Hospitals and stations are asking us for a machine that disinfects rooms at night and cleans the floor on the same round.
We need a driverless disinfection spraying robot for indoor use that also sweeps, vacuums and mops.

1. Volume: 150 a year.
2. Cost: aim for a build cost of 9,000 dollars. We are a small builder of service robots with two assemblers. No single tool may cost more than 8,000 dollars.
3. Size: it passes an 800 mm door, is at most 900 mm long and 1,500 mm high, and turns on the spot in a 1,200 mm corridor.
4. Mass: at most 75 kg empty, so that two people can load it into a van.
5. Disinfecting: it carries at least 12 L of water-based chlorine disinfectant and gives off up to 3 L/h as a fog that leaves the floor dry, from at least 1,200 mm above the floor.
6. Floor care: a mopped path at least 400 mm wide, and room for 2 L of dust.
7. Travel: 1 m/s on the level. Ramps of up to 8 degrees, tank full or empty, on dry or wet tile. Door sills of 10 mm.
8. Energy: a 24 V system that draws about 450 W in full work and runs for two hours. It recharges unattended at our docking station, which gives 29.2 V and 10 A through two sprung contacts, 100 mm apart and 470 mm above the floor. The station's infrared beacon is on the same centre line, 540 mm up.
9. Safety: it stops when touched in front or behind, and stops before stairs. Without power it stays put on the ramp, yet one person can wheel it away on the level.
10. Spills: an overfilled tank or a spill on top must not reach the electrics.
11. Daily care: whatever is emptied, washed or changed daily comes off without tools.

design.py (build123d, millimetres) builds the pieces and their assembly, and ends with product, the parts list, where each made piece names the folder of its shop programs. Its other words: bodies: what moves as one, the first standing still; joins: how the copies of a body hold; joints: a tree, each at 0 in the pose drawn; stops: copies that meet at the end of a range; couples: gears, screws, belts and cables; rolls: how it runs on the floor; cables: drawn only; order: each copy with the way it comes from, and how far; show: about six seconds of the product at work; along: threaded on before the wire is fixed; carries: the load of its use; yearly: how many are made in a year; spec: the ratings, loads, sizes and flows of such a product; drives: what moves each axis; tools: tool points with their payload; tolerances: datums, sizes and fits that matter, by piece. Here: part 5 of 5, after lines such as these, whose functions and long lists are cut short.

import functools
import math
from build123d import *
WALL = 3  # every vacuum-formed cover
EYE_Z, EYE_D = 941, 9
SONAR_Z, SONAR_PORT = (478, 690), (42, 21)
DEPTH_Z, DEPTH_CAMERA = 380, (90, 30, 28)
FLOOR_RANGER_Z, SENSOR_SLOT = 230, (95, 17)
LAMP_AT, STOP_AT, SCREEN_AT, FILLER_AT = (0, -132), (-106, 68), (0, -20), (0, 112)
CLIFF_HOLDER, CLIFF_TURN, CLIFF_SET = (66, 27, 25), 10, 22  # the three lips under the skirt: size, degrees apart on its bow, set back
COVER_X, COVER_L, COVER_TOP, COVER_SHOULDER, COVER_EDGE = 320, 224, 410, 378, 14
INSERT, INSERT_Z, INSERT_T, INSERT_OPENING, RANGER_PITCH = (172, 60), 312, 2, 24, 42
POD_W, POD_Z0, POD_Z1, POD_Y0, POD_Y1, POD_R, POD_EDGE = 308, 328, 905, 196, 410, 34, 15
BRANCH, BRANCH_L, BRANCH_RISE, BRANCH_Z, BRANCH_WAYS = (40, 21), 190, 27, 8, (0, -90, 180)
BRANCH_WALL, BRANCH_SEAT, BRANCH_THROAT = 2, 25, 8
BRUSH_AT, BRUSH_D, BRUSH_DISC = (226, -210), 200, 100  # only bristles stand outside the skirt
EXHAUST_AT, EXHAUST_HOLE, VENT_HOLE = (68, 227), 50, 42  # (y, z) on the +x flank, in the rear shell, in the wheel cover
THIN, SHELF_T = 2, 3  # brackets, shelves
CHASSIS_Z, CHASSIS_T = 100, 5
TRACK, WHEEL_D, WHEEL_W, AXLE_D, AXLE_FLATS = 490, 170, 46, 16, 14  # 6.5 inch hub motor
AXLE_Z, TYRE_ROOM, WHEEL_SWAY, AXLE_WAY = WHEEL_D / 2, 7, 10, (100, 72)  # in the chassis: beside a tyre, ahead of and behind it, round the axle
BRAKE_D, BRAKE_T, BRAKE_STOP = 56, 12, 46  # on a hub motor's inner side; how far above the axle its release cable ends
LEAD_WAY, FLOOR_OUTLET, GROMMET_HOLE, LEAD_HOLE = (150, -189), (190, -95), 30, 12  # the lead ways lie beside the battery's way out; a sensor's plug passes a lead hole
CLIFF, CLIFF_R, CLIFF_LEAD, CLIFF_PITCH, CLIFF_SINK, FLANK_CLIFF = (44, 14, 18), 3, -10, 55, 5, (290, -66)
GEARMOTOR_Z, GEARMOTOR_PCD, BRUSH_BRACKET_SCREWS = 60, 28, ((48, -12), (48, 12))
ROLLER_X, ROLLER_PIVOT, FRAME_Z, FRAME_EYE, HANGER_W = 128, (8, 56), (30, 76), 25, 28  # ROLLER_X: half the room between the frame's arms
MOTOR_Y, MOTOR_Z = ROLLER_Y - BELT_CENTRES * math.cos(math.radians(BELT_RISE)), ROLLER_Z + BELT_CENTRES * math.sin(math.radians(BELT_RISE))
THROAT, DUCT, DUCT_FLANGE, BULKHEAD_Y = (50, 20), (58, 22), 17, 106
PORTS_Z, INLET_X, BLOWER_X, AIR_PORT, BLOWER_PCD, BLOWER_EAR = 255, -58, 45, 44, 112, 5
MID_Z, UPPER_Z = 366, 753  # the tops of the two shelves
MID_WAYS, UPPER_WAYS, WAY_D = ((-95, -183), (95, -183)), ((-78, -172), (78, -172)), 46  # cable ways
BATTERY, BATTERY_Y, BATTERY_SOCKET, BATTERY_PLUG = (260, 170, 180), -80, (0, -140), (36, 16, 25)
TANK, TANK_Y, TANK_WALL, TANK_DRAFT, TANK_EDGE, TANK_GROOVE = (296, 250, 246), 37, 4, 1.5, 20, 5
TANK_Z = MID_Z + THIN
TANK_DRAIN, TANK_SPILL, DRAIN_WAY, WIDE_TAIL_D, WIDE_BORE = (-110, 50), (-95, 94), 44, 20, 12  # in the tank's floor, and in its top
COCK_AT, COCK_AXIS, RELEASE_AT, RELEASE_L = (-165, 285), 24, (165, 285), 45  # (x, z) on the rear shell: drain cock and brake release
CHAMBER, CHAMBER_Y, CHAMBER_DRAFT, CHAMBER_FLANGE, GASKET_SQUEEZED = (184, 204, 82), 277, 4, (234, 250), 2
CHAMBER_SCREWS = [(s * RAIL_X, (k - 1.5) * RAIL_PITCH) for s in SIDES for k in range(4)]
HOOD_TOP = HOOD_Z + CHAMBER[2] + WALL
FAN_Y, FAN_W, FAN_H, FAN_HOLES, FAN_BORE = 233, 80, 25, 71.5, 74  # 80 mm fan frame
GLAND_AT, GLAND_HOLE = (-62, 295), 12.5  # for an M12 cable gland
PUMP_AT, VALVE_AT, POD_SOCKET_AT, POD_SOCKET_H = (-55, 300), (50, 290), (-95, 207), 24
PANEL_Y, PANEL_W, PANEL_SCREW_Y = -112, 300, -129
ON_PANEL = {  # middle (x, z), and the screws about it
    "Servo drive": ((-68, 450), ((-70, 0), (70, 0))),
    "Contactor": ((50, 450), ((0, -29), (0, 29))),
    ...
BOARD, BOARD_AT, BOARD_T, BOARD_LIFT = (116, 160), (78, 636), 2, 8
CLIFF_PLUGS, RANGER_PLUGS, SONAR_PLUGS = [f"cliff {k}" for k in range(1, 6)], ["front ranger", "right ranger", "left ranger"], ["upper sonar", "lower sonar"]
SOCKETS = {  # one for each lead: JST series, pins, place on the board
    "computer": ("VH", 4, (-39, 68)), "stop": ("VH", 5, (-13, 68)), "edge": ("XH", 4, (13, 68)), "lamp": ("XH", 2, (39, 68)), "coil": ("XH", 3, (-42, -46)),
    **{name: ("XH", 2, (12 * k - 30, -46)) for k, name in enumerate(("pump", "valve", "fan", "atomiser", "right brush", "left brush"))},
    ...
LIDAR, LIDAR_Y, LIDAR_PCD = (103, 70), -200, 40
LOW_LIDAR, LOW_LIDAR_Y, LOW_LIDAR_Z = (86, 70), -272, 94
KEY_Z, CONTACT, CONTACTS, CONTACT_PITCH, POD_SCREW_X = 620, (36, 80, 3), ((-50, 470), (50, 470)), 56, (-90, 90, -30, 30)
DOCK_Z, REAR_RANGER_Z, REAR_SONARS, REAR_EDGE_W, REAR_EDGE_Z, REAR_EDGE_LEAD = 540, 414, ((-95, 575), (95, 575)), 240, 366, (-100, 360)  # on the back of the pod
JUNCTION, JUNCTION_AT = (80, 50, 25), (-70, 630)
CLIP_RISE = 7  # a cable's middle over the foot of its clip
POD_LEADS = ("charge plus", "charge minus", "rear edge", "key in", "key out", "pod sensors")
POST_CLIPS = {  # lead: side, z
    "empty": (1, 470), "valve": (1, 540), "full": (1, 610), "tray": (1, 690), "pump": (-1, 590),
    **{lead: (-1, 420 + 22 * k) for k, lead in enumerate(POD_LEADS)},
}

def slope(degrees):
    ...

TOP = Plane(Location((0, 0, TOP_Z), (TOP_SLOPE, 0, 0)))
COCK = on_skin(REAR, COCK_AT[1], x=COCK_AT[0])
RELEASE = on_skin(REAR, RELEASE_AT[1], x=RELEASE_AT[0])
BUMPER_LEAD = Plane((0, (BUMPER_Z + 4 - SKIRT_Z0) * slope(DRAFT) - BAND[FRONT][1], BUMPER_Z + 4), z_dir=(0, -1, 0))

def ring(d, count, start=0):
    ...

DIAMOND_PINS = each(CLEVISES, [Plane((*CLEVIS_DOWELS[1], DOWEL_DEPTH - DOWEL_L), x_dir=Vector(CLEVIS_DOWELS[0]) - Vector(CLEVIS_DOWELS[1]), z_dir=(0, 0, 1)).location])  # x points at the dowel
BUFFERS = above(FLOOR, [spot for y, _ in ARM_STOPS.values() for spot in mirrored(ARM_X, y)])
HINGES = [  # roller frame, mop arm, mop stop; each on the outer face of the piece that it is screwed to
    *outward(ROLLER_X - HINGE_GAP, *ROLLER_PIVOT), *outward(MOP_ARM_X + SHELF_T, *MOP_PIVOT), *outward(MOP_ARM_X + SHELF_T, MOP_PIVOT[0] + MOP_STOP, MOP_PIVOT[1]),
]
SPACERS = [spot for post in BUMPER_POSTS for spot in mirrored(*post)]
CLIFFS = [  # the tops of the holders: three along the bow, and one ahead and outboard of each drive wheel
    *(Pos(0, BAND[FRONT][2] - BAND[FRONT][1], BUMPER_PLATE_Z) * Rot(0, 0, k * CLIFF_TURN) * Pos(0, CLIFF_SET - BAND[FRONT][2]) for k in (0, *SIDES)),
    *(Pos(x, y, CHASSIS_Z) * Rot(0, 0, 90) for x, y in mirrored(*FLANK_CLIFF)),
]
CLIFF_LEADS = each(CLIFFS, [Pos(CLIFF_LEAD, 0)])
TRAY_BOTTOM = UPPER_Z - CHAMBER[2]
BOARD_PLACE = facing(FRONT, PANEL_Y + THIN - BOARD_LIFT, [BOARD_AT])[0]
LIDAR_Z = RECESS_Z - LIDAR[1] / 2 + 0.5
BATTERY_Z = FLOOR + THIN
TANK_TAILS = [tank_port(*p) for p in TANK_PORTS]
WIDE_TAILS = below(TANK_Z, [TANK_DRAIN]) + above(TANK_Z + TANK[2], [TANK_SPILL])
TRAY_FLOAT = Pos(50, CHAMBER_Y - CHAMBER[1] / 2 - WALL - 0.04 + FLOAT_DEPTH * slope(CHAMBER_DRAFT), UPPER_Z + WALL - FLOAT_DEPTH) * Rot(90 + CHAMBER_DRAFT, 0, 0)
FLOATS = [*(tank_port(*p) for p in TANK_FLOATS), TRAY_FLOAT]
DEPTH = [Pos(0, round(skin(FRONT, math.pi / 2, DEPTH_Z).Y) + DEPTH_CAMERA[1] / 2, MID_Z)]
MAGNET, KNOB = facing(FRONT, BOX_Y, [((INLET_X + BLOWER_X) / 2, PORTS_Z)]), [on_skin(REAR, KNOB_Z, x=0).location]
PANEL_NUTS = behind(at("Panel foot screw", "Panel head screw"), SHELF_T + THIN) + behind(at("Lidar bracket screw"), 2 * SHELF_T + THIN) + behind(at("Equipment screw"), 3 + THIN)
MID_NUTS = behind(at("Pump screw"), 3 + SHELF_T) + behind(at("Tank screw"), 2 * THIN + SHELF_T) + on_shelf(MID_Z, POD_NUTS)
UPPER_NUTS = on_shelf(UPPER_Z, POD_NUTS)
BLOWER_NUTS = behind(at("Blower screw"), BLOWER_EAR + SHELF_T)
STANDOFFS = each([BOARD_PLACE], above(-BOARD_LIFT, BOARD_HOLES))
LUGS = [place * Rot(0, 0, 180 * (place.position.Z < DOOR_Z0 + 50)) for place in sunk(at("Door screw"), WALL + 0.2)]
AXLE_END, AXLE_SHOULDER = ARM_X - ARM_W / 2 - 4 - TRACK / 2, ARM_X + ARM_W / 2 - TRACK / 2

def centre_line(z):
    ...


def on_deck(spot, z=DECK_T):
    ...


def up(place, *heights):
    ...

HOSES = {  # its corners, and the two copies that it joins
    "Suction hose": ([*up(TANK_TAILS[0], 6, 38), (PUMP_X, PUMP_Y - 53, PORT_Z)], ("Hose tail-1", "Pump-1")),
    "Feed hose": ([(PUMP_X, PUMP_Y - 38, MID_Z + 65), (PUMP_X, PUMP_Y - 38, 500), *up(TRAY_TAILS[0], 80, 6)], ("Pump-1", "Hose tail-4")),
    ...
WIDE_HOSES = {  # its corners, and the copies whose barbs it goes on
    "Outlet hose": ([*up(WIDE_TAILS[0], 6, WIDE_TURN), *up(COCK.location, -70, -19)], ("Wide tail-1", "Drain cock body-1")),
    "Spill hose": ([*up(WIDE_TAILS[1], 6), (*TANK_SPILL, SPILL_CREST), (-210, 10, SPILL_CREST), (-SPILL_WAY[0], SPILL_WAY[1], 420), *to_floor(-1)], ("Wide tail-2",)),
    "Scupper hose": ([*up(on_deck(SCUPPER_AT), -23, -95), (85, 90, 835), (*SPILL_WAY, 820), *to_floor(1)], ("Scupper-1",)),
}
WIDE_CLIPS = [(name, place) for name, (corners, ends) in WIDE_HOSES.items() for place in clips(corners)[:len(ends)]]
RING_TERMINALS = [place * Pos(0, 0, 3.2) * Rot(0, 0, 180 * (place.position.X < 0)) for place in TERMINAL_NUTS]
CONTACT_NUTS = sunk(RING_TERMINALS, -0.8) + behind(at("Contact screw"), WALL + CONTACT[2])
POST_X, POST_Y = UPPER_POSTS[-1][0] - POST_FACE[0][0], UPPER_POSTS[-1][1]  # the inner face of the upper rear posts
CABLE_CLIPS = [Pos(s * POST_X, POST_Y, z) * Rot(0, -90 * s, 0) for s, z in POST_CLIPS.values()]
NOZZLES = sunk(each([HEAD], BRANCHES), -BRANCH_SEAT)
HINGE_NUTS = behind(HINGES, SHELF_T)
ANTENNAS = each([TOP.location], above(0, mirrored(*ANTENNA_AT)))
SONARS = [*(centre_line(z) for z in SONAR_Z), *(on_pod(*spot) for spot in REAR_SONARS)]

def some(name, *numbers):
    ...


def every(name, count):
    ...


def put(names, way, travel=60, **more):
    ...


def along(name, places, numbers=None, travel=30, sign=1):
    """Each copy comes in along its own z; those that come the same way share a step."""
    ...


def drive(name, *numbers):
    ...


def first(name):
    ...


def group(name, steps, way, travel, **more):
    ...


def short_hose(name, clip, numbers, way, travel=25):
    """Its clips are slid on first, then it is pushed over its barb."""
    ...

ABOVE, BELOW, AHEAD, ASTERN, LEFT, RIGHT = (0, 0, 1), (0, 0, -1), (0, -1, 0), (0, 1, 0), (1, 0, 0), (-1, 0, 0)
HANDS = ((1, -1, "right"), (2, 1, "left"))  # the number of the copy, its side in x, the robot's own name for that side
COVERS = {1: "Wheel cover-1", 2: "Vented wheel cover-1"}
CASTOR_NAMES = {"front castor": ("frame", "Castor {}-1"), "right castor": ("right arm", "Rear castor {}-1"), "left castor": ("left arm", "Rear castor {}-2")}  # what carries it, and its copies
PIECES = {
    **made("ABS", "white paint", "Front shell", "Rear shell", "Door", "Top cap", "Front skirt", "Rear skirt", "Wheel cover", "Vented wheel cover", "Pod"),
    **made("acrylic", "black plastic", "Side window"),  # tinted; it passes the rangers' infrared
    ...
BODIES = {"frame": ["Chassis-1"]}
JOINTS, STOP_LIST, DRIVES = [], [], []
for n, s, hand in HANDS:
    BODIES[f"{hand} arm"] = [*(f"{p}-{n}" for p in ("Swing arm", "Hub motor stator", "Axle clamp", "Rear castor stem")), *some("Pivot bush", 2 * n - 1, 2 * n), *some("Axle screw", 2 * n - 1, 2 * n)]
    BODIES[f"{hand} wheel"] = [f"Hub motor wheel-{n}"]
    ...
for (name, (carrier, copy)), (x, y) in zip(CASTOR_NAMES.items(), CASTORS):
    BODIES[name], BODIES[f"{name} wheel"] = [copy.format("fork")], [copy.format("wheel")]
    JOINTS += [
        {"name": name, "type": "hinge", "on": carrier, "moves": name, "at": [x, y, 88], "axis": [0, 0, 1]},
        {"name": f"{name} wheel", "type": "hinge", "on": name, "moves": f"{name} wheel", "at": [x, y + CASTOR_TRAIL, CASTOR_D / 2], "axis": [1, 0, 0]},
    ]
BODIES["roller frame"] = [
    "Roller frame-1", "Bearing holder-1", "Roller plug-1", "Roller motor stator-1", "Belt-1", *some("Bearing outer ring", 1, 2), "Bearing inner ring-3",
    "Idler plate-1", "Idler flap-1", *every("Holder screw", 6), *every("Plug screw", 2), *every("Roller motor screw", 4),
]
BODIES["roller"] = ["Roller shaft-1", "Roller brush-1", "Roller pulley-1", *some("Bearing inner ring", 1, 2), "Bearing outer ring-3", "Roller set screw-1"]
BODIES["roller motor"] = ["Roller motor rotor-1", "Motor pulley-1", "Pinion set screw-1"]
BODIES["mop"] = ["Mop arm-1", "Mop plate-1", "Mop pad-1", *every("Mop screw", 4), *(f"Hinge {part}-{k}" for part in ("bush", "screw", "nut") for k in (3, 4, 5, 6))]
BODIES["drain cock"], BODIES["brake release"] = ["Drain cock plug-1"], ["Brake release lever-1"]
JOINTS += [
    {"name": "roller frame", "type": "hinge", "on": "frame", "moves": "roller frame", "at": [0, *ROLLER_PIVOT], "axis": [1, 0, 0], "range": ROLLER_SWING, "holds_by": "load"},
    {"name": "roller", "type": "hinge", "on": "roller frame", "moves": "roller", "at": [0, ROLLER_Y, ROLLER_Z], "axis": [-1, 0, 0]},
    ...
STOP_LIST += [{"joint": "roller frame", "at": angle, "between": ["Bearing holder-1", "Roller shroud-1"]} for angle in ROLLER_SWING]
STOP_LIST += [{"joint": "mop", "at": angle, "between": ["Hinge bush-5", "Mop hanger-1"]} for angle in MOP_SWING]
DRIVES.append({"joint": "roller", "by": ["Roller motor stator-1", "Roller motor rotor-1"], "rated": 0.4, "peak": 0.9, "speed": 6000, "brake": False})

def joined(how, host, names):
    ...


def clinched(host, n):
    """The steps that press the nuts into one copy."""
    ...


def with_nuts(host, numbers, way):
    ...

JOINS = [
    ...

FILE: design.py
    *joined("glue", "Deck-1", ["Touch screen-1", "Top cap-1"]),  # bedded on sealant, which keeps spills out
    *([f"Cable clip-{k}", f"Upper post-{3 + (s > 0)}", "glue"] for k, (s, _) in enumerate(POST_CLIPS.values(), 1)),
    *joined("glue", "Pod-1", ["Mast collar-1", "Junction box-1", "Docking receiver-1", "Floor ranger-2", "Rear edge-1", *some("Ultrasonic sensor", 3, 4)]),
    *joined("glue", "Nozzle hub-1", ["Mast-1", *every("Nozzle branch", 3)]),
    *joined("weld", "Tank-1", some("Hose tail", 1, 2, 3) + every("Wide tail", 2)),  # spin welded
    *joined("weld", "Fog tray-1", [*some("Hose tail", 4, 5), "Overflow pipe-1"]),
    *joined("weld", "Fog hood-1", "Mast socket-1"),
    *joined("snap", "Middle shelf-1", some("Shelf grommet", 1, 2) + some("Spill grommet", 1, 2)),
    *joined("snap", "Upper shelf-1", [*some("Shelf grommet", 3, 4), "Hose grommet-1", "Spill grommet-3"]),
    *joined("snap", "Chassis-1", every("Chassis grommet", 4)),
    *joined("press", "Bumper plate-1", some("Lead bush", 1, 2, 3)),
    *joined("press", "Chassis-1", some("Lead bush", 4, 5)),
    *joined("snap", "Mast socket-1", "Mast seal-1"),  # the O-ring only lies in its groove
    *joined("magnet", "Bulkhead-1", "Pot magnet-1"),
]
for k, (name, (_, ends)) in enumerate(HOSES.items()):
    JOINS += joined("press", f"{name}-1", ends) + joined("clamp", f"{name}-1", some("Hose clip", 2 * k + 1, 2 * k + 2))
JOINS += joined("press", "Filler hose-1", ["Tank-1", "Filler-1"]) + joined("clamp", "Filler hose-1", every("Filler clip", 2))
JOINS += [[end, f"{name}-1", "press"] for name, (_, ends) in WIDE_HOSES.items() for end in ends]
JOINS += [[f"Wide clip-{k}", f"{name}-1", "clamp"] for k, (name, _) in enumerate(WIDE_CLIPS, 1)]
for n, _, _ in HANDS:
    JOINS += [
        [f"Pivot clip-{n}", f"Pivot pin-{n}", "snap"],
        *joined("glue", COVERS[n], [f"Cover bracket-{n}", f"Side window-{n}"]),
    ]


def hinges(*numbers):
    return [*along("Hinge bush", HINGES, numbers, 10), *drive("Hinge screw", *numbers), *along("Hinge nut", HINGE_NUTS, numbers, 10)]


def bearing(k):
    return [f"Bearing outer ring-{k}", f"Bearing inner ring-{k}"]


ORDER = [  # roller frame and mop arm go on the bare chassis
    first("Chassis-1"),
    put(every("Chassis grommet", 4), ABOVE, 20),
    *group("shroud", [first("Roller shroud-1"), put("Roller flap-1", AHEAD, 20), put("Roller flap-2", ASTERN, 20), put("End flap-1", BELOW, 30)], BELOW, 100),
    *drive("Shroud screw"),
    *group("roller frame", [
        first("Roller frame-1"), put("Roller hanger-1", ABOVE), *hinges(1, 2),
        put(["Roller motor stator-1", "Roller motor rotor-1"], LEFT, 40), *drive("Roller motor screw"), put("Motor pulley-1", RIGHT, 30), *drive("Pinion set screw"),
    ], BELOW, 110),
    *drive("Hanger screw", 1, 2),
    *group("roller drive", [
        first("Bearing holder-1"), put(bearing(1), LEFT, 20), put(bearing(2), RIGHT, 20), put("Roller shaft-1", LEFT, 70),
    ], RIGHT, 70),
    *drive("Holder screw", 1, 2, 3), put("Roller pulley-1", RIGHT, 30), *drive("Roller set screw"),
    {"put": ["Belt-1"], "in_place": "threaded"},
    put("Mop hanger-1", BELOW, 80), *drive("Hanger screw", 3, 4), put("Mop arm-1", BELOW, 80), *hinges(3, 4, 5, 6),
    put(every("Buffer", len(BUFFERS)), ABOVE, 20),
]
for n, s, hand in HANDS:  # rockers, drive wheels and castors
    ORDER += [
        *group(f"{hand} clevis", [first(f"Clevis-{n}"), put([f"Clevis dowel-{n}", f"Clevis diamond pin-{n}"], BELOW, 15)], ABOVE, 20), *drive("Clevis screw", 2 * n - 1, 2 * n),
        *group(f"{hand} arm", [first(f"Swing arm-{n}"), put(f"Pivot bush-{2 * n - 1}", LEFT, 20), put(f"Pivot bush-{2 * n}", RIGHT, 20)], ABOVE, 80),
        put(f"Pivot pin-{n}", (s, 0, 0)),
        put(f"Pivot clip-{n}", (0, -s, 0), 20),
        put([f"Hub motor stator-{n}", f"Hub motor wheel-{n}"], BELOW, 180),
        put(f"Axle clamp-{n}", BELOW),
    ]
ORDER += drive("Axle screw")
ORDER += [put([f"Rear castor {part}-{n}" for part in ("stem", "fork", "wheel")], BELOW) for n, _, _ in HANDS]
ORDER += [put([f"Castor {part}-1" for part in ("plate", "fork", "wheel")], BELOW), *drive("Castor screw")]
ORDER += [  # bumper plate, cliff sensors and dust path
    *group("bumper plate", [first("Bumper plate-1"), put(every("Bumper spacer", len(SPACERS)), ABOVE, 20)], BELOW, 80), *drive("Bumper screw"),
    *(step for k in range(1, len(CLIFFS) + 1) for step in group(f"cliff {k}", [first(f"Cliff holder-{k}"), put(f"Cliff sensor-{k}", BELOW, 30)], BELOW, 40)), *drive("Cliff screw"),
    put(every("Lead bush", len(CLIFFS)), ABOVE, 20),
    *group("bulkhead", [first("Bulkhead-1"), *along("Blower clinch nut", BLOWER_NUTS), put(["Blower-1", "Suction duct-1"], AHEAD), *drive("Blower screw"), *drive("Duct screw"), put(every("Box gasket", 2), ASTERN)], ABOVE, 80),
    *drive("Bulkhead screw"),
    put("Box runner-1", ABOVE), *drive("Runner screw"),
]
ORDER += [  # frame
    put("Battery tray-1", ABOVE),
    *group("battery strap", [first("Battery strap-1"), put("Strap pad-1", BELOW, 200)], ABOVE, 200),
    put(every("Lower post", 4), ABOVE, 220), *drive("Chassis post screw"),
    *group("middle shelf", [
        first("Middle shelf-1"), *along("Middle clinch nut", MID_NUTS), put(some("Shelf grommet", 1, 2) + some("Spill grommet", 1, 2), ABOVE, 20),
        *with_nuts("Shell tab", (1, 3, 5, 7), BELOW), *drive("Tab screw", 1, 3, 5, 7),
        put([*every("Upper post", 4), "Depth camera-1"], ABOVE), *drive("Upper post screw"), *drive("Depth camera screw"), *along("Cable clip", CABLE_CLIPS),
        *group("panel", [
            first("Equipment panel-1"), *along("Panel clinch nut", PANEL_NUTS), put(every("Board standoff", len(STANDOFFS)), ASTERN, 20),
            put([*(f"{name}-1" for name in ON_PANEL), "Power board-1"], AHEAD), *drive("Equipment screw"), *drive("Board screw"),
        ], ABOVE, 400), *drive("Panel foot screw"),
    ], ABOVE, 60), *drive("Middle shelf screw"),
]
ORDER += [  # liquid and fog
    put("Tank tray-1", ABOVE, 400),
    *group("tank", [first("Tank-1"), *along("Hose tail", TANK_TAILS), *along("Wide tail", WIDE_TAILS), *along("Float bung", FLOATS, (1, 2)), *along("Float switch", FLOATS, (1, 2), 70)], ABOVE, 400),
    *group("tank strap", [first("Tank strap-1"), put("Strap pad-2", BELOW, 270)], ABOVE, 400), *drive("Tank screw"),
    *short_hose("Suction hose", "Hose clip", (1, 2), ASTERN), *short_hose("Return hose", "Hose clip", (7, 8), ASTERN),
    {"put": ["Pump-1", "Drain valve-1"], "path": [[0, 20, 0], [0, 0, 100]]}, put("Pod socket-1", ABOVE), *drive("Pump screw"),
    *group("upper shelf", [
        first("Upper shelf-1"), *along("Upper clinch nut", UPPER_NUTS), put([*some("Shelf grommet", 3, 4), "Hose grommet-1", "Spill grommet-3"], ABOVE, 20),
        *with_nuts("Shell tab", (2, 4, 6, 8), BELOW), *drive("Tab screw", 2, 4, 6, 8),
        *with_nuts("Deck bracket", (1, 2), ABOVE), *drive("Deck bracket screw"), *with_nuts("Shelf rail", (1, 2), BELOW), *drive("Rail screw"),
    ], ABOVE, 60), *drive("Upper shelf screw"), *drive("Panel head screw"),
    *group("fog tray", [first("Fog tray-1"), put([*some("Hose tail", 4, 5), "Overflow pipe-1"], BELOW, 90), put("Atomiser-1", ABOVE, 100), put(some("Sealing washer", 1, 2), BELOW), *drive("Atomiser screw")], ABOVE, 120),
    *along("Float bung", FLOATS, [3]), {"put": ["Float switch-3"], "path": [list(Plane(TRAY_FLOAT).z_dir * 70), [0, -100, -45], [300, 0, 0]]},
    *({"put": [f"{name} hose-1"], "in_place": "threaded"} for name in ("Feed", "Drain", "Overflow", "Spill")), {"put": [*some("Hose clip", 3, 4, 5, 6, 9, 10), "Wide clip-3"], "in_place": "opened"},
    put("Chamber gasket-1", ABOVE), put(every("Gasket spacer", len(CHAMBER_SCREWS)), ABOVE),
    *group("fog hood", [
        first("Fog hood-1"), put("Mast socket-1", ABOVE), put(["Mast seal-1", "Hood gland-1", "Fog fan-1"], ABOVE), put(["Baffle-1", "Gland nut-1"], BELOW, 100),
        *group("intake", [first("Intake duct-1"), put(every("Duct insert", 4), BELOW, 15), put("Intake filter-1", ASTERN, 20)], ABOVE, 60), *drive("Fan screw"),
    ], ABOVE, 60),
    *drive("Chamber screw"),
    *group("lidar", [first("Lidar bracket-1"), put("Lidar-1", ABOVE), *drive("Lidar screw")], ABOVE, 60), *drive("Lidar bracket screw"),
]
for n, s, hand in HANDS:
    ORDER += group(f"{hand} brush motor", [first(f"Brush bracket-{n}"), put([f"Gearmotor case-{n}", f"Gearmotor shaft-{n}"], ABOVE), *drive("Gearmotor screw", 3 * n - 2, 3 * n - 1, 3 * n), put(f"Brush hub-{n}", BELOW), *drive("Hub set screw", n)], BELOW, 140)
ORDER += [  # the battery slides in level from the front, under its slack strap, and the low lidar's bracket stops it; then the covers
    *drive("Brush bracket screw"),
    put("Battery-1", AHEAD, 330, aside={"Battery strap-1": [0, 0, 4], "Strap pad-1": [0, 0, 4]}),
    *({"put": [f"Battery screw-{n}"], "path": [[0, 0, 40], [s * 200, 0, 0]]} for n, s, _ in HANDS),
    *group("low lidar", [first("Low lidar bracket-1"), put("Low lidar-1", BELOW, 80), *drive("Low lidar screw")], AHEAD, 200),
    {"put": every("Low bracket screw", 2), "path": [[0, 0, 75], [0, -200, 0]]},
    {"put": ["Battery plug-1"], "path": [[0, 0, 15], [0, -200, 0]]},
    *group("front shell", [
        first("Front shell-1"),
        *along("Door lug", LUGS, sign=-1, travel=15), *along("Lug insert", LUGS, travel=15),
        put(["Floor ranger-1", "Camera-1"], ASTERN),
    ], AHEAD, 350),
    *group("rear shell", [
        first("Rear shell-1"), put(every("Lower seam strip", 2) + every("Upper seam strip", 2), AHEAD, 30),
        put(["Drain cock body-1", "Drain cock plug-1"], COCK.z_dir), put("Panel nut-5", -COCK.z_dir, 50),
        put(["Brake release body-1", "Brake release lever-1"], RELEASE.z_dir), put("Panel nut-6", -RELEASE.z_dir, 50),
    ], ASTERN, 430), *drive("Shell screw"),
    {"put": ["Outlet hose-1"], "in_place": "threaded"}, {"put": some("Wide clip", 1, 2), "in_place": "opened"},  # through the notch for the dust box
    put("Exhaust hose-1", LEFT, 200),
    *group("door", [first("Door-1"), put(some("Ultrasonic sensor", 1, 2), ASTERN)], AHEAD, 120), *drive("Door screw"),
    *group("front skirt", [
        first("Front skirt-1"), put(some("Skirt boss", 1, 2, 3, 4), BELOW, 100), put(some("Boss insert", 1, 2, 3, 4), BELOW, 100),
        put("Bumper strip-1", AHEAD),
    ], AHEAD, 250),
    *group("rear skirt", [first("Rear skirt-1"), put(some("Skirt boss", 5, 6, 7, 8), BELOW, 100), put(some("Boss insert", 5, 6, 7, 8), BELOW, 100)], ASTERN, 250),
    *drive("Skirt screw"),
]
for n, s, hand in HANDS:
    ORDER += group(f"{hand} cover", [
        *clinched("Cover bracket", n), put(COVERS[n], (s, 0, 0), 90),
        put(f"Side ranger-{n}", (-s, 0, 0), 90), *drive("Ranger screw", 2 * n - 1, 2 * n), put(f"Side window-{n}", (s, 0, 0)),
    ], (s, 0, 0), 90)
ORDER += [
    *drive("Cover screw"), put("Exhaust vent-1", LEFT, 40), put(every("Side brush", 2), BELOW), *drive("Brush screw"),
    # brush and idler plate go in, and come out, through the gap in the flank, without tools and with the robot on its wheels
    *group("roller brush", [first("Roller brush-1"), put(bearing(3), LEFT, 20)], LEFT, 450),
    {"group": "idler", "steps": [first("Idler plate-1"), put("Idler flap-1", RIGHT, 20), put("Roller plug-1", LEFT, 50), *drive("Holder screw", 4, 5, 6)]},
    {"put": ["@idler"], "path": [[10, 0, 0], [0, 0, -3], [17, 0, 0], [0, 22, 0], [200, 0, 0]]},
    {"put": every("Plug screw", 2), "path": [[15, 0, 0], [0, 55, 0], [200, 0, 0]]},
    *group("mop", [first("Mop plate-1"), put("Mop pad-1", BELOW)], BELOW, 60), *drive("Mop screw"),
    *short_hose("Filler hose", "Filler clip", (1, 2), ABOVE, 130),  # its upper clip is shut through the opening for the pod, once the deck is on
    *group("deck", [
        first("Top cap-1"), put(["Deck-1", *every("Antenna", 2)], TOP.z_dir), put(["Lamp-1", "Stop button-1", "Touch screen-1", "Filler-1", "Scupper-1"], TOP.z_dir),
        put([*some("Panel nut", 1, 2, 4), "Filler nut-1", *every("Antenna nut", 2), "Cap seal-1"], -TOP.z_dir),
    ], TOP.z_dir, 90),
    put(some("Sealing washer", 3, 4, 5, 6), TOP.z_dir, 30), *drive("Deck screw"),
    {"put": ["Scupper hose-1"], "in_place": "threaded"}, {"put": ["Wide clip-4"], "in_place": "opened"},  # through the opening for the pod
    put("Pod plug-1", ABOVE, 30),  # on its long lead, with the pod held behind the robot
    *group("pod", [
        first("Pod-1"), put("Key switch-1", ASTERN),
        *(step for n, _, hand in HANDS for step in group(f"{hand} contact", [first(f"Charge contact-{n}"), *drive("Terminal screw", n), put(f"Terminal nut-{n}", AHEAD, 20)], ASTERN, 30)),
        *drive("Contact screw"), put("Panel nut-3", AHEAD, 50), put(every("Ring terminal", 2), AHEAD, 50), put(every("Contact nut", len(CONTACT_NUTS)), AHEAD, 50),
        put("Mast collar-1", ABOVE), put("Collar insert-1", ASTERN, 15),
        put(["Junction box-1", "Docking receiver-1", "Floor ranger-2", *some("Ultrasonic sensor", 3, 4)], AHEAD, 50), put("Rear edge-1", ASTERN, 20),
    ], ASTERN, 230),
    *drive("Pod screw"),
    *group("mast", [first("Mast-1"), put("Nozzle hub-1", ABOVE), *along("Nozzle branch", NOZZLES)], ABOVE, 90), *drive("Collar set screw"),
    *group("dust box", [
        first("Dust box-1"), put("Pot magnet-1", AHEAD, 20), *along("Box knob", KNOB), {"put": ["Box nut-1"], "path": [[0, 60, 0], [0, 0, 120]]}, {"put": ["Box nut-2"], "path": [list(Plane(KNOB[0]).z_dir * -55), [0, 0, 120]]},
        {"put": ["Inlet flap-1"], "path": [[0, 51, 0], [40, 0, 0], [0, 0, 100]]}, {"put": ["Flap strip-1"], "path": [[0, 51, 0], [40, 0, 0], [0, 0, 100]]}, *drive("Flap screw"),
        put(every("Lid nut", 2), ABOVE, 20), {"put": ["Filter-1"], "path": [[0, 49, 0], [-BLOWER_X, 0, 0], [0, 0, 100]]},
        *group("lid", [first("Box lid-1"), put("Lid gasket-1", BELOW, 20)], ABOVE, 20), put(every("Lid screw", 2), ABOVE, 20),
    ], ASTERN, 310),
]


def cable(d, *corners, finish="black rubber", start="frame", bend=3.5):
    """A cable from corner to corner, with bends of so many diameters."""
    points = [Vector(p) for p in corners]
    ways = [(b - a).normalized() for a, b in zip(points, points[1:])]
    through = [(points[0], ways[0])]
    for p, a, b in zip(points[1:], ways, ways[1:]):
        reach = max(bend * d * slope(a.get_angle(b) / 2), d)
        through += [(p - a * reach, a), (p + b * reach, b)]
    through.append((points[-1], ways[-1]))
    through = [now for last, now in zip([None, *through], through) if last is None or (now[0] - last[0]).dot(last[1]) > 0.5]
    return {"d": d, "finish": finish, "through": [["frame" if k else start, [round(v, 1) for v in p], [round(v, 3) for v in way]] for k, (p, way) in enumerate(through)]}


def riser(ways, side, lane, low, high):
    """The ends of a straight run through a shelf's grommet, in one of thirteen lanes."""
    x, y, _ = Vector(ways[side > 0]) + Vector([*ring(30, 10), *ring(10, 3)][lane])
    return [(x, y, low), (x, y, high)]


def rising(side, lane, low=335, high=420):
    return riser(MID_WAYS, side, lane, low, high)


def falling(side, lane, high=800, low=725):
    return riser(UPPER_WAYS, side, lane, high, low)


def plug(x, y, z, out):
    """The straight end of a cable that comes from the front."""
    return [(x, out, z), (x, y, z)]


def socket(name, out=-170, dx=0):
    x, y, z = (BOARD_PLACE * Pos(*SOCKETS[name][2], BOARD_T)).position
    return plug(x + dx, y, z, out)


def unit(name, dx, dz, height, out=-190):
    x, z = ON_PANEL[name][0]
    return plug(x + dx, PANEL_Y - height, z + dz, out)


def flank(lead):
    """From the pod forward between the tank and the posts, through its clip."""
    side, z = POST_CLIPS[lead]
    return [(side * 125, 195, z), *((side * (POST_X - CLIP_RISE), y, z) for y in (155, -170))]


def under_deck(spot, depth):
    return up(on_deck(spot), -depth, -depth - 35)


def back(z, depth):
    y = centre_line(z).position.Y + depth
    return [(0, y, z), (0, y + 25, z)]


def junction(k):
    """The end of a lead inside the pod, at one of the junction box's ten glands."""
    x, z = JUNCTION_AT
    return plug(x - 14 + 12 * (k % 5), POD_Y1 - WALL - JUNCTION[2], z - 12 + 24 * (k // 5), 352)


def from_pod(lead):
    """From the pod's socket up to its clip, and forward."""
    (x, y), z = POD_SOCKET_AT, POST_CLIPS[lead][1]
    y += 5.4 * POD_LEADS.index(lead) - 13.5
    return [(x - 15, y, MID_Z + 13), (x - 37, y, MID_Z + 13), (x - 37, y, z), *flank(lead)[1:]]


def from_release(x, y):
    """The straight end of a cable at the brake release."""
    return up(RELEASE.location * Pos(x, y), -RELEASE_L, -RELEASE_L - 45)


def from_bow(side, k, lane):
    """Over the bumper plate, and up through a lead way beside the battery's way out."""
    x, y = side * (LEAD_WAY[0] + 5 * k - 5), LEAD_WAY[1] + 3
    return [(side * 140, -265 + 6 * k, 80), (x, y, 80), (x, y, 312), *rising(side, lane, 330, 500)]


RED = "#b02018 plastic"
PLUG_Z, OVER_BATTERY = BATTERY_Z + BATTERY[2] + BATTERY_PLUG[2], 322
POD_PLUG = (*POD_SOCKET_AT, MID_Z + POD_SOCKET_H + 40)

# Rails
#   battery, 25.6 V, 40 A fuse:      from its plug, plus to the main fuse and on to contactor, key fuse and charge fuse; minus to the bus block
#   bus, 25.6 V, 40 A:               behind the contactor, whose coil the stop button breaks; a blade fuse for each load
#   board, 25.6 V, 6.5 A peak:       behind the key fuse of 10 A and the key switch; one fuse of 4 A for 12 V 5 A, 5 V 1 A and 3.3 V, one of 5 A for the switched loads
#   charge, 29.2 V, 10 A:            from the plus contact through the ideal diode, which keeps it dead off the dock, and a 15 A fuse; minus to the bus block
# Loads
#   hub motors, 15 A peak each:      servo drive on the bus; phases, Hall sensors, encoder and brake share a cable; without the bus the brakes' springs hold the wheels
#   brake release, no current:       a quarter turn of the lever on the rear shell lifts both brakes by Bowden cables, and its switch opens the servo drive's enable input
#   roller 5 A, blower 6 A peak:     their own drivers on the bus; the speed signals come from the board through the bus block's terminals
#   atomiser, 8 A:                   its plus core is on the bus through its own relay, which the board switches; its minus core goes on to the bus block
#   side brushes, 1.2 A peak each:   low-side switches with a resettable fuse each and a shunt; fed through the stop button, like pump and contactor's coil
#   valve, fog fan, lamp:            low-side switches on the board
#   computer, 12 V:                  board; it feeds lidars, cameras and screen, reads the tank's full float, and talks to board and servo drive over CAN
#   safety edges, front and rear:    each has its own channel of the edge relay, which a touch, a cut lead or a pulled plug opens. The front one opens the servo drive's
#                                    forward-inhibit input, the rear one its reverse-inhibit input: the drive stops at once, stays live, and can only back off.
#                                    Their second contacts tell the board, which stops brushes and fog
#   sonars, rangers, dock, cliffs:   5 V and one signal each, inputs of the board; the other floats are plain contacts
# Speed: 1 m/s on the level while the floor ranger sees floor 550 ahead (a stop takes 320 on wet tile, plus reaction), else 0.5 m/s; on slopes over 3 degrees 0.3 m/s; astern 0.15 m/s
# Wheel loads, both drive wheels together: 360 N dry, 455 N full, and 430 N going down 8 degrees full, where 116 N of grip are needed and wet tile gives 130
# Each lead has a plug and a socket of its own; like sockets have the same voltage on the same pins, and the leads are cut to length and labelled.
# The board has a conformal coat. Only the plugs of battery and pod are drawn
CABLES = [
    cable(7, (9, BATTERY_SOCKET[1], PLUG_Z), (9, BATTERY_SOCKET[1], 337), *rising(1, 0, 337, 432), (112, PANEL_Y - 28, 432), finish=RED),  # battery to main fuse
    cable(7, *unit("Main fuse", 0, 18, 28, -205)[::-1], *unit("Contactor", 10, 0, 58, -205), finish=RED),
    cable(7, *unit("Contactor", -10, 0, 58, -205)[::-1], *unit("Bus block", 48, 0, 24, -205), finish=RED),
    cable(7, (-9, BATTERY_SOCKET[1], PLUG_Z), (-9, BATTERY_SOCKET[1], 337), *rising(-1, 0, 337, 470), *unit("Bus block", -48, 0, 24, -183)),  # battery to bus block
    cable(7, *unit("Bus block", -32, 0, 24, -175)[::-1], *unit("Servo drive", 50, 20, 33, -175)),
    cable(7, *unit("Bus block", -24, 0, 24, -195)[::-1], *unit("Servo drive", 50, 5, 33, -195), finish=RED),
    cable(4, *unit("Main fuse", 6, 26, 28, -170)[::-1], *unit("Key fuse", -8, 0, 22, -170), finish=RED),
    cable(5, *unit("Main fuse", 9, 10, 28, -160)[::-1], *unit("Charge fuse", 9, 0, 22, -160), finish=RED),
    cable(5, *unit("Charge fuse", -9, 0, 22, -156)[::-1], (70, -215, 408), (-50, -215, 408), *unit("Charge diode", 20, 0, 20, -156), finish=RED),
    cable(3, *unit("Charge diode", 10, 5, 20, -155)[::-1], (-60, -158, 500), *socket("docked", -158)),  # on the dock
    cable(4, *unit("Bus block", 32, 0, 24, -160)[::-1], *socket("power", -160, -2)),
    cable(4, *unit("Bus block", 16, 0, 24, -165)[::-1], *socket("speeds", -165)),  # speeds of roller and blower
    cable(4, *unit("Servo drive", 25, 38, 33, -200)[::-1], *socket("drive", -200)),
    cable(3, *unit("Contactor", 0, 14, 50, -180)[::-1], *socket("coil", -180)),
    cable(5, *unit("Edge relay", 5, 0, 45, -182)[::-1], (15, -182, 660), *socket("edge", -182)),
    cable(4, *unit("Edge relay", -12, 0, 45, -172)[::-1], *unit("Servo drive", 50, -32, 33, -172)),  # forward and reverse inhibit
    cable(3, *from_release(0, -6), (120, 100, 310), (100, 30, 330), (104, -110, 330), *rising(1, 3, 338, 420), (20, -205, 420), *unit("Servo drive", 38, -40, 33, -205)),  # enable
    cable(5, *unit("Bus block", -40, 7, 24, -165)[::-1], *unit("Atomiser relay", 8, 6, 28, -165), finish=RED),
    cable(3, *unit("Atomiser relay", 0, 8, 28, -178)[::-1], (-30, -178, 560), *socket("atomiser", -178)),
    cable(5, *unit("Computer", 55, 50, 48, -185)[::-1], *socket("computer", -185)),
    cable(5, (78 - ROLLER_X, MOTOR_Y, MOTOR_Z), (-25, MOTOR_Y, MOTOR_Z), (-25, 20, 89), (-25, -24, 89), (-146, -24, 89), (-146, -24, OVER_BATTERY), (110, -115, OVER_BATTERY), *rising(1, 2, 335, 480), *unit("Bus block", 0, 0, 24, -175), start="roller frame"),
    cable(6, (BLOWER_X, 33, PORTS_Z + 28), (BLOWER_X, 33, OVER_BATTERY + 9), (-60, -110, OVER_BATTERY + 9), *rising(-1, 2, 335, 400), (-30, -215, 440), *unit("Bus block", -16, -6, 24, -215)),  # blower
    cable(6, (*GLAND_AT, TRAY_BOTTOM + WALL + 30), (*GLAND_AT, 888), (-62, 150, 888), (-62, -60, 810), *falling(-1, 0, 810, 715), (-90, -210, 640), *unit("Atomiser relay", -6, -4, 28, -210)),  # atomiser
    cable(3, (-104, -210, 579), *unit("Bus block", -55, 6, 24, -205)),  # its minus core, from where the sheath ends
    cable(4, (0, LOW_LIDAR_Y, LOW_LIDAR_Z + LOW_LIDAR[1]), (0, LOW_LIDAR_Y, 195), (-40, -240, 315), *rising(-1, 8, 335, 540), *unit("Computer", -40, -50, 48)),  # low lidar
    cable(4, (-20, DEPTH[0].position.Y + DEPTH_CAMERA[1] / 2, DEPTH_Z), (-20, -235, DEPTH_Z), *unit("Computer", 0, -50, 48, -225)),  # depth camera
    cable(4, (-0.3 * LIDAR[0], LIDAR_Y + 0.4 * LIDAR[0], LIDAR_Z + 4), (-45, -140, LIDAR_Z + 4), *falling(-1, 2, LIDAR_Z + 4, 715), *unit("Computer", -20, 40, 48, -185)),  # lidar
    cable(3, *back(EYE_Z, 18), (-40, -170, 900), *falling(-1, 10, 850, 715), *unit("Computer", 0, 40, 48, -180)),  # camera
    cable(5, *under_deck(SCREEN_AT, 24), *falling(-1, 3, 830, 725), *unit("Computer", -38, 50, 48, -195)),  # touch screen
    cable(3, *up(ANTENNAS[0], -10, -60), *falling(-1, 5, 830, 730), *unit("Computer", -55, 58, 48, -185)),
    cable(3, *up(ANTENNAS[1], -10, -60), *falling(1, 7, 830, 735), *unit("Computer", 45, 58, 48, -195)),
    cable(3, *under_deck(LAMP_AT, 22), (70, -150, 925), *falling(1, 9, 850), *socket("lamp")),
    cable(4, *under_deck(STOP_AT, 48), (0, -90, 820), *falling(1, 4, 810, 730), *socket("stop", -165)),
    cable(3, (30, FAN_Y - 40, HOOD_TOP + 12), (30, 165, HOOD_TOP + 12), (70, 110, 785), *falling(1, 0, 785), *socket("fan", -170)),  # fan
    cable(3, *up(TRAY_FLOAT, 10, 35), (100, 140, POST_CLIPS["tray"][1]), (POST_X - CLIP_RISE, 140, POST_CLIPS["tray"][1]), flank("tray")[-1], *socket("tray float", -175)),
    cable(3, *up(FLOATS[0], 10, 40), *flank("empty"), (150, -180, 560), *socket("tank float", -180)),
    cable(3, *up(FLOATS[1], 10, 40), *flank("full"), (120, -200, 610), *unit("Computer", 55, -25, 48, -200)),
    cable(3, (*VALVE_AT, MID_Z + 72), (*VALVE_AT, 480), *flank("valve"), *socket("valve", -190)),
    cable(3, (PUMP_AT[0], PUMP_AT[1] + 30, MID_Z + 59), (PUMP_AT[0], PUMP_AT[1] + 30, 460), (-78, 290, 500), (-78, 195, 590), *flank("pump"), (-120, -220, 590), *socket("pump", -220)),
    cable(3, *back(SONAR_Z[0], 22), (25, -250, 410), (55, -250, 410), (55, -230, 540), *socket("lower sonar", -230)),  # these two hang in loops: the door comes 150 off before their plugs are pulled
    cable(3, *back(SONAR_Z[1], 22), (20, -225, 470), (45, -225, 470), *socket("upper sonar", -215)),
    cable(3, *back(FLOOR_RANGER_Z, 22), (40, -245, 315), *rising(1, 7, 335, 500), *socket("front ranger", -200)),
    cable(3, BUMPER_LEAD.origin, (0, -300, BUMPER_LEAD.origin.Z), (30, -285, 80), *from_bow(1, 0, 8)[:-1], rising(1, 8, 0, 402)[1], *unit("Edge relay", 30, 0, 45, -200)),
    cable(3, *up(CLIFF_LEADS[0], CLIFF[2] - CLIFF_HOLDER[2], 19), *from_bow(-1, 0, 7), *socket("cliff 1", -225)),
    # the pod: its own leads to the junction box, one long lead that lets it come 260 astern, and on from the socket
    cable(4, (-4, POD_Y1 - 40, KEY_Z), (-4, 338, KEY_Z), (-30, 338, 642), *junction(8)[1:], finish=RED),
    cable(4, (4, POD_Y1 - 40, KEY_Z), (4, 330, KEY_Z), (-20, 330, 660), *junction(7), finish=RED),
    cable(3, (-25, POD_Y1 - 22, DOCK_Z), (-25, 366, DOCK_Z), *junction(3)),
    cable(3, (0, POD_Y1 - 22, REAR_RANGER_Z), (0, 366, REAR_RANGER_Z), *junction(2)),
    cable(3, (REAR_EDGE_LEAD[0], POD_Y1, REAR_EDGE_LEAD[1] - 2), (REAR_EDGE_LEAD[0], 380, REAR_EDGE_LEAD[1] - 2), (-130, 380, REAR_EDGE_LEAD[1] - 2), (-130, 380, 660), *junction(5)),
    cable(10, (JUNCTION_AT[0] - 30, POD_Y1 - WALL - JUNCTION[2], JUNCTION_AT[1]), (-105, 230, JUNCTION_AT[1]), (-105, 230, 550), (-105, 360, 550), (-105, 360, 470), (*POD_SOCKET_AT, 470), POD_PLUG),
    cable(5, *from_pod("charge plus"), *unit("Charge diode", -20, 0, 20, -160), finish=RED),
    cable(5, *from_pod("charge minus"), *unit("Bus block", -55, -6, 24, -170)),
    cable(3, *from_pod("rear edge"), (-130, -222, 464), *unit("Edge relay", -30, 0, 45, -222)),
    cable(4, *from_pod("key in"), (-130, -228, 505), (100, -222, 505), *unit("Key fuse", 8, 0, 22, -215), finish=RED),
    cable(4, *from_pod("key out"), (-130, -232, 530), *socket("power", -228, 2), finish=RED),
    cable(4, *from_pod("pod sensors"), (-130, -215, 555), *socket("pod", -232)),
]
for n, s, hand in HANDS:  # outside the battery's width, or above it
    axle = (s * (TRACK / 2 + AXLE_END), 0, AXLE_Z)
    slack = [(s * x, 0, z) for x, z in ((148, AXLE_Z), (148, 180), (170, 235), (148, 290), (148, 340))]
    brake = [(s * (TRACK / 2 - WHEEL_W / 2 - 1 - BRAKE_T / 2), 0, z) for z in (AXLE_Z + BRAKE_STOP, 200)]
    bowden = [(228, 0, 348), (124, 25, 348), (124, 110, 300)] if s > 0 else [(-228, 0, 348), (60, 30, 348), (117, 100, 300)]
    barrel, sonar = (RING_TERMINALS[n - 1] * Pos(20.5, 0, 3.4)).position, SONARS[n + 1].position
    under_cover = [(s * 235, -100, 122), (s * 205, -165, 250), (s * 195, -180, 290), (s * 160, -195, 325)]
    CABLES += [
        cable(6, axle, *slack, (s * 118, -110, 340), *rising(s, 1 if s > 0 else 4, 340, 395 + 10 * n), *unit("Servo drive", 25 * s, -15, 33, -185), start=f"{hand} arm"),
        cable(5, *brake, *bowden, *from_release(-4.5 * s, 3)[::-1], start=f"{hand} arm", bend=10),
        cable(3, (s * (BRUSH_AT[0] - 4), BRUSH_AT[1] + 4, GEARMOTOR_Z + 70), (s * (BRUSH_AT[0] - 4), BRUSH_AT[1] + 4, 145), (s * 190, -192, 190), (s * 165, -200, 312), *rising(s, 11, 325, 500), *socket(f"{hand} brush", -205)),
        cable(3, (s * (COVER_X - WALL - SHELF_T - 12), 0, INSERT_Z), (s * 290, 0, INSERT_Z), (s * 298, -95, 200), (s * 298, -95, 122), *under_cover, *rising(s, 10, 345, 520), *socket(f"{hand} ranger", -210)),
        cable(3, *up(CLIFF_LEADS[n], CLIFF[2] - CLIFF_HOLDER[2], 19), *from_bow(s, 2, 9 if s > 0 else 6)[1:], *socket(CLIFF_PLUGS[n], -222)),
        cable(3, *up(CLIFF_LEADS[n + 2], CLIFF[2] - CLIFF_HOLDER[2], 26), *((x, y, z + 4) for x, y, z in under_cover), *rising(s, 12, 340, 510), *socket(CLIFF_PLUGS[n + 2], -216)),
        cable(3, (sonar.X, POD_Y1 - 22, sonar.Z), (sonar.X, 352, sonar.Z), *junction(4 if s > 0 else 0)),
        cable(5, barrel, (s * 95, barrel.Y, barrel.Z), (s * 85, 378, 520), (s * 62, 345, 575), *junction(9 if s > 0 else 1), finish=RED if s > 0 else "black rubber"),
    ]


product = {
    "name": "Disinfection spraying mobile robot",
    "yearly": 150,
    "pieces": PIECES,
    "bodies": BODIES,
    "joins": JOINS,
    "joints": JOINTS,
    "stops": STOP_LIST,
    "couples": [{"follows": "roller motor", "drive": "roller", "between": ["Motor pulley-1", "Roller pulley-1"], "belt": "Belt-1"}],
    "drives": DRIVES,
    "rolls": {"along": [0, -1, 0], "wheels": [[f"{hand} wheel", f"Hub motor wheel-{n}"] for n, _, hand in HANDS] + [[f"{name} wheel", copy.format("wheel")] for name, (_, copy) in CASTOR_NAMES.items()]},
    "tools": [{"on": "Tank-1", "at": [0, TANK_Y, TANK_Z + TANK[2] / 2], "payload_kg": 16}],  # the tank filled to the brim
    "carries": [{"on": ["Tank-1"], "newtons": 160}],
    "tolerances": {"Chassis": {"features": [{"at": list((pin * Pos(0, 0, CHASSIS_T / 2)).position), "size": "H7"} for pin in DIAMOND_PINS]}},
    "cables": CABLES,
    "order": ORDER,
    "show": [
        {"light": True, "move": {"left brush": 360, "right brush": 360, "roller": 1080}, "seconds": 1},
        {"move": {"roll": 900, "left brush": 2160, "right brush": 2160, "roller": 9000}, "seconds": 3, "steady": True},
        {"move": {"roll": 1100, "left brush": 2880, "right brush": 2880, "roller": 11880, "roller frame": 4, "mop": 6}, "seconds": 1, "steady": True},
        {"move": {"roll": 1250, "left brush": 3600, "right brush": 3600, "roller": 14400, "roller frame": 0, "mop": 0}, "seconds": 1},
    ],
    "spec": {
        "grams": 61000,
        "volts": 24, "watts": 450, "run_hours": 2,
        "flows": [
            {"of": "water", "bar": 0.3, "in": [0, TANK_Y, TANK_Z + 40], "out": [0, CHAMBER_Y - 30, TRAY_BOTTOM + 30], "bore": 4},
            {"of": "water", "bar": 0.03, "in": [*TANK_DRAIN, TANK_Z - 2], "out": list(up(COCK.location, 57)[0]), "open": {"drain cock": 90}, "shut": {"drain cock": 0}, "bore": 10},
            {"of": "air", "bar": 0.001, "in": [0, FAN_Y - 27, HOOD_TOP - 8], "out": list(up(NOZZLES[0], BRANCH_L - BRANCH_SEAT - 5)[0]), "bore": 14},
            {"of": "air", "bar": 0.005, "in": [BLOWER_X, BULKHEAD_Y - 20, PORTS_Z], "out": [COVER_X - 10, *EXHAUST_AT], "bore": 20},
        ],
    },
}
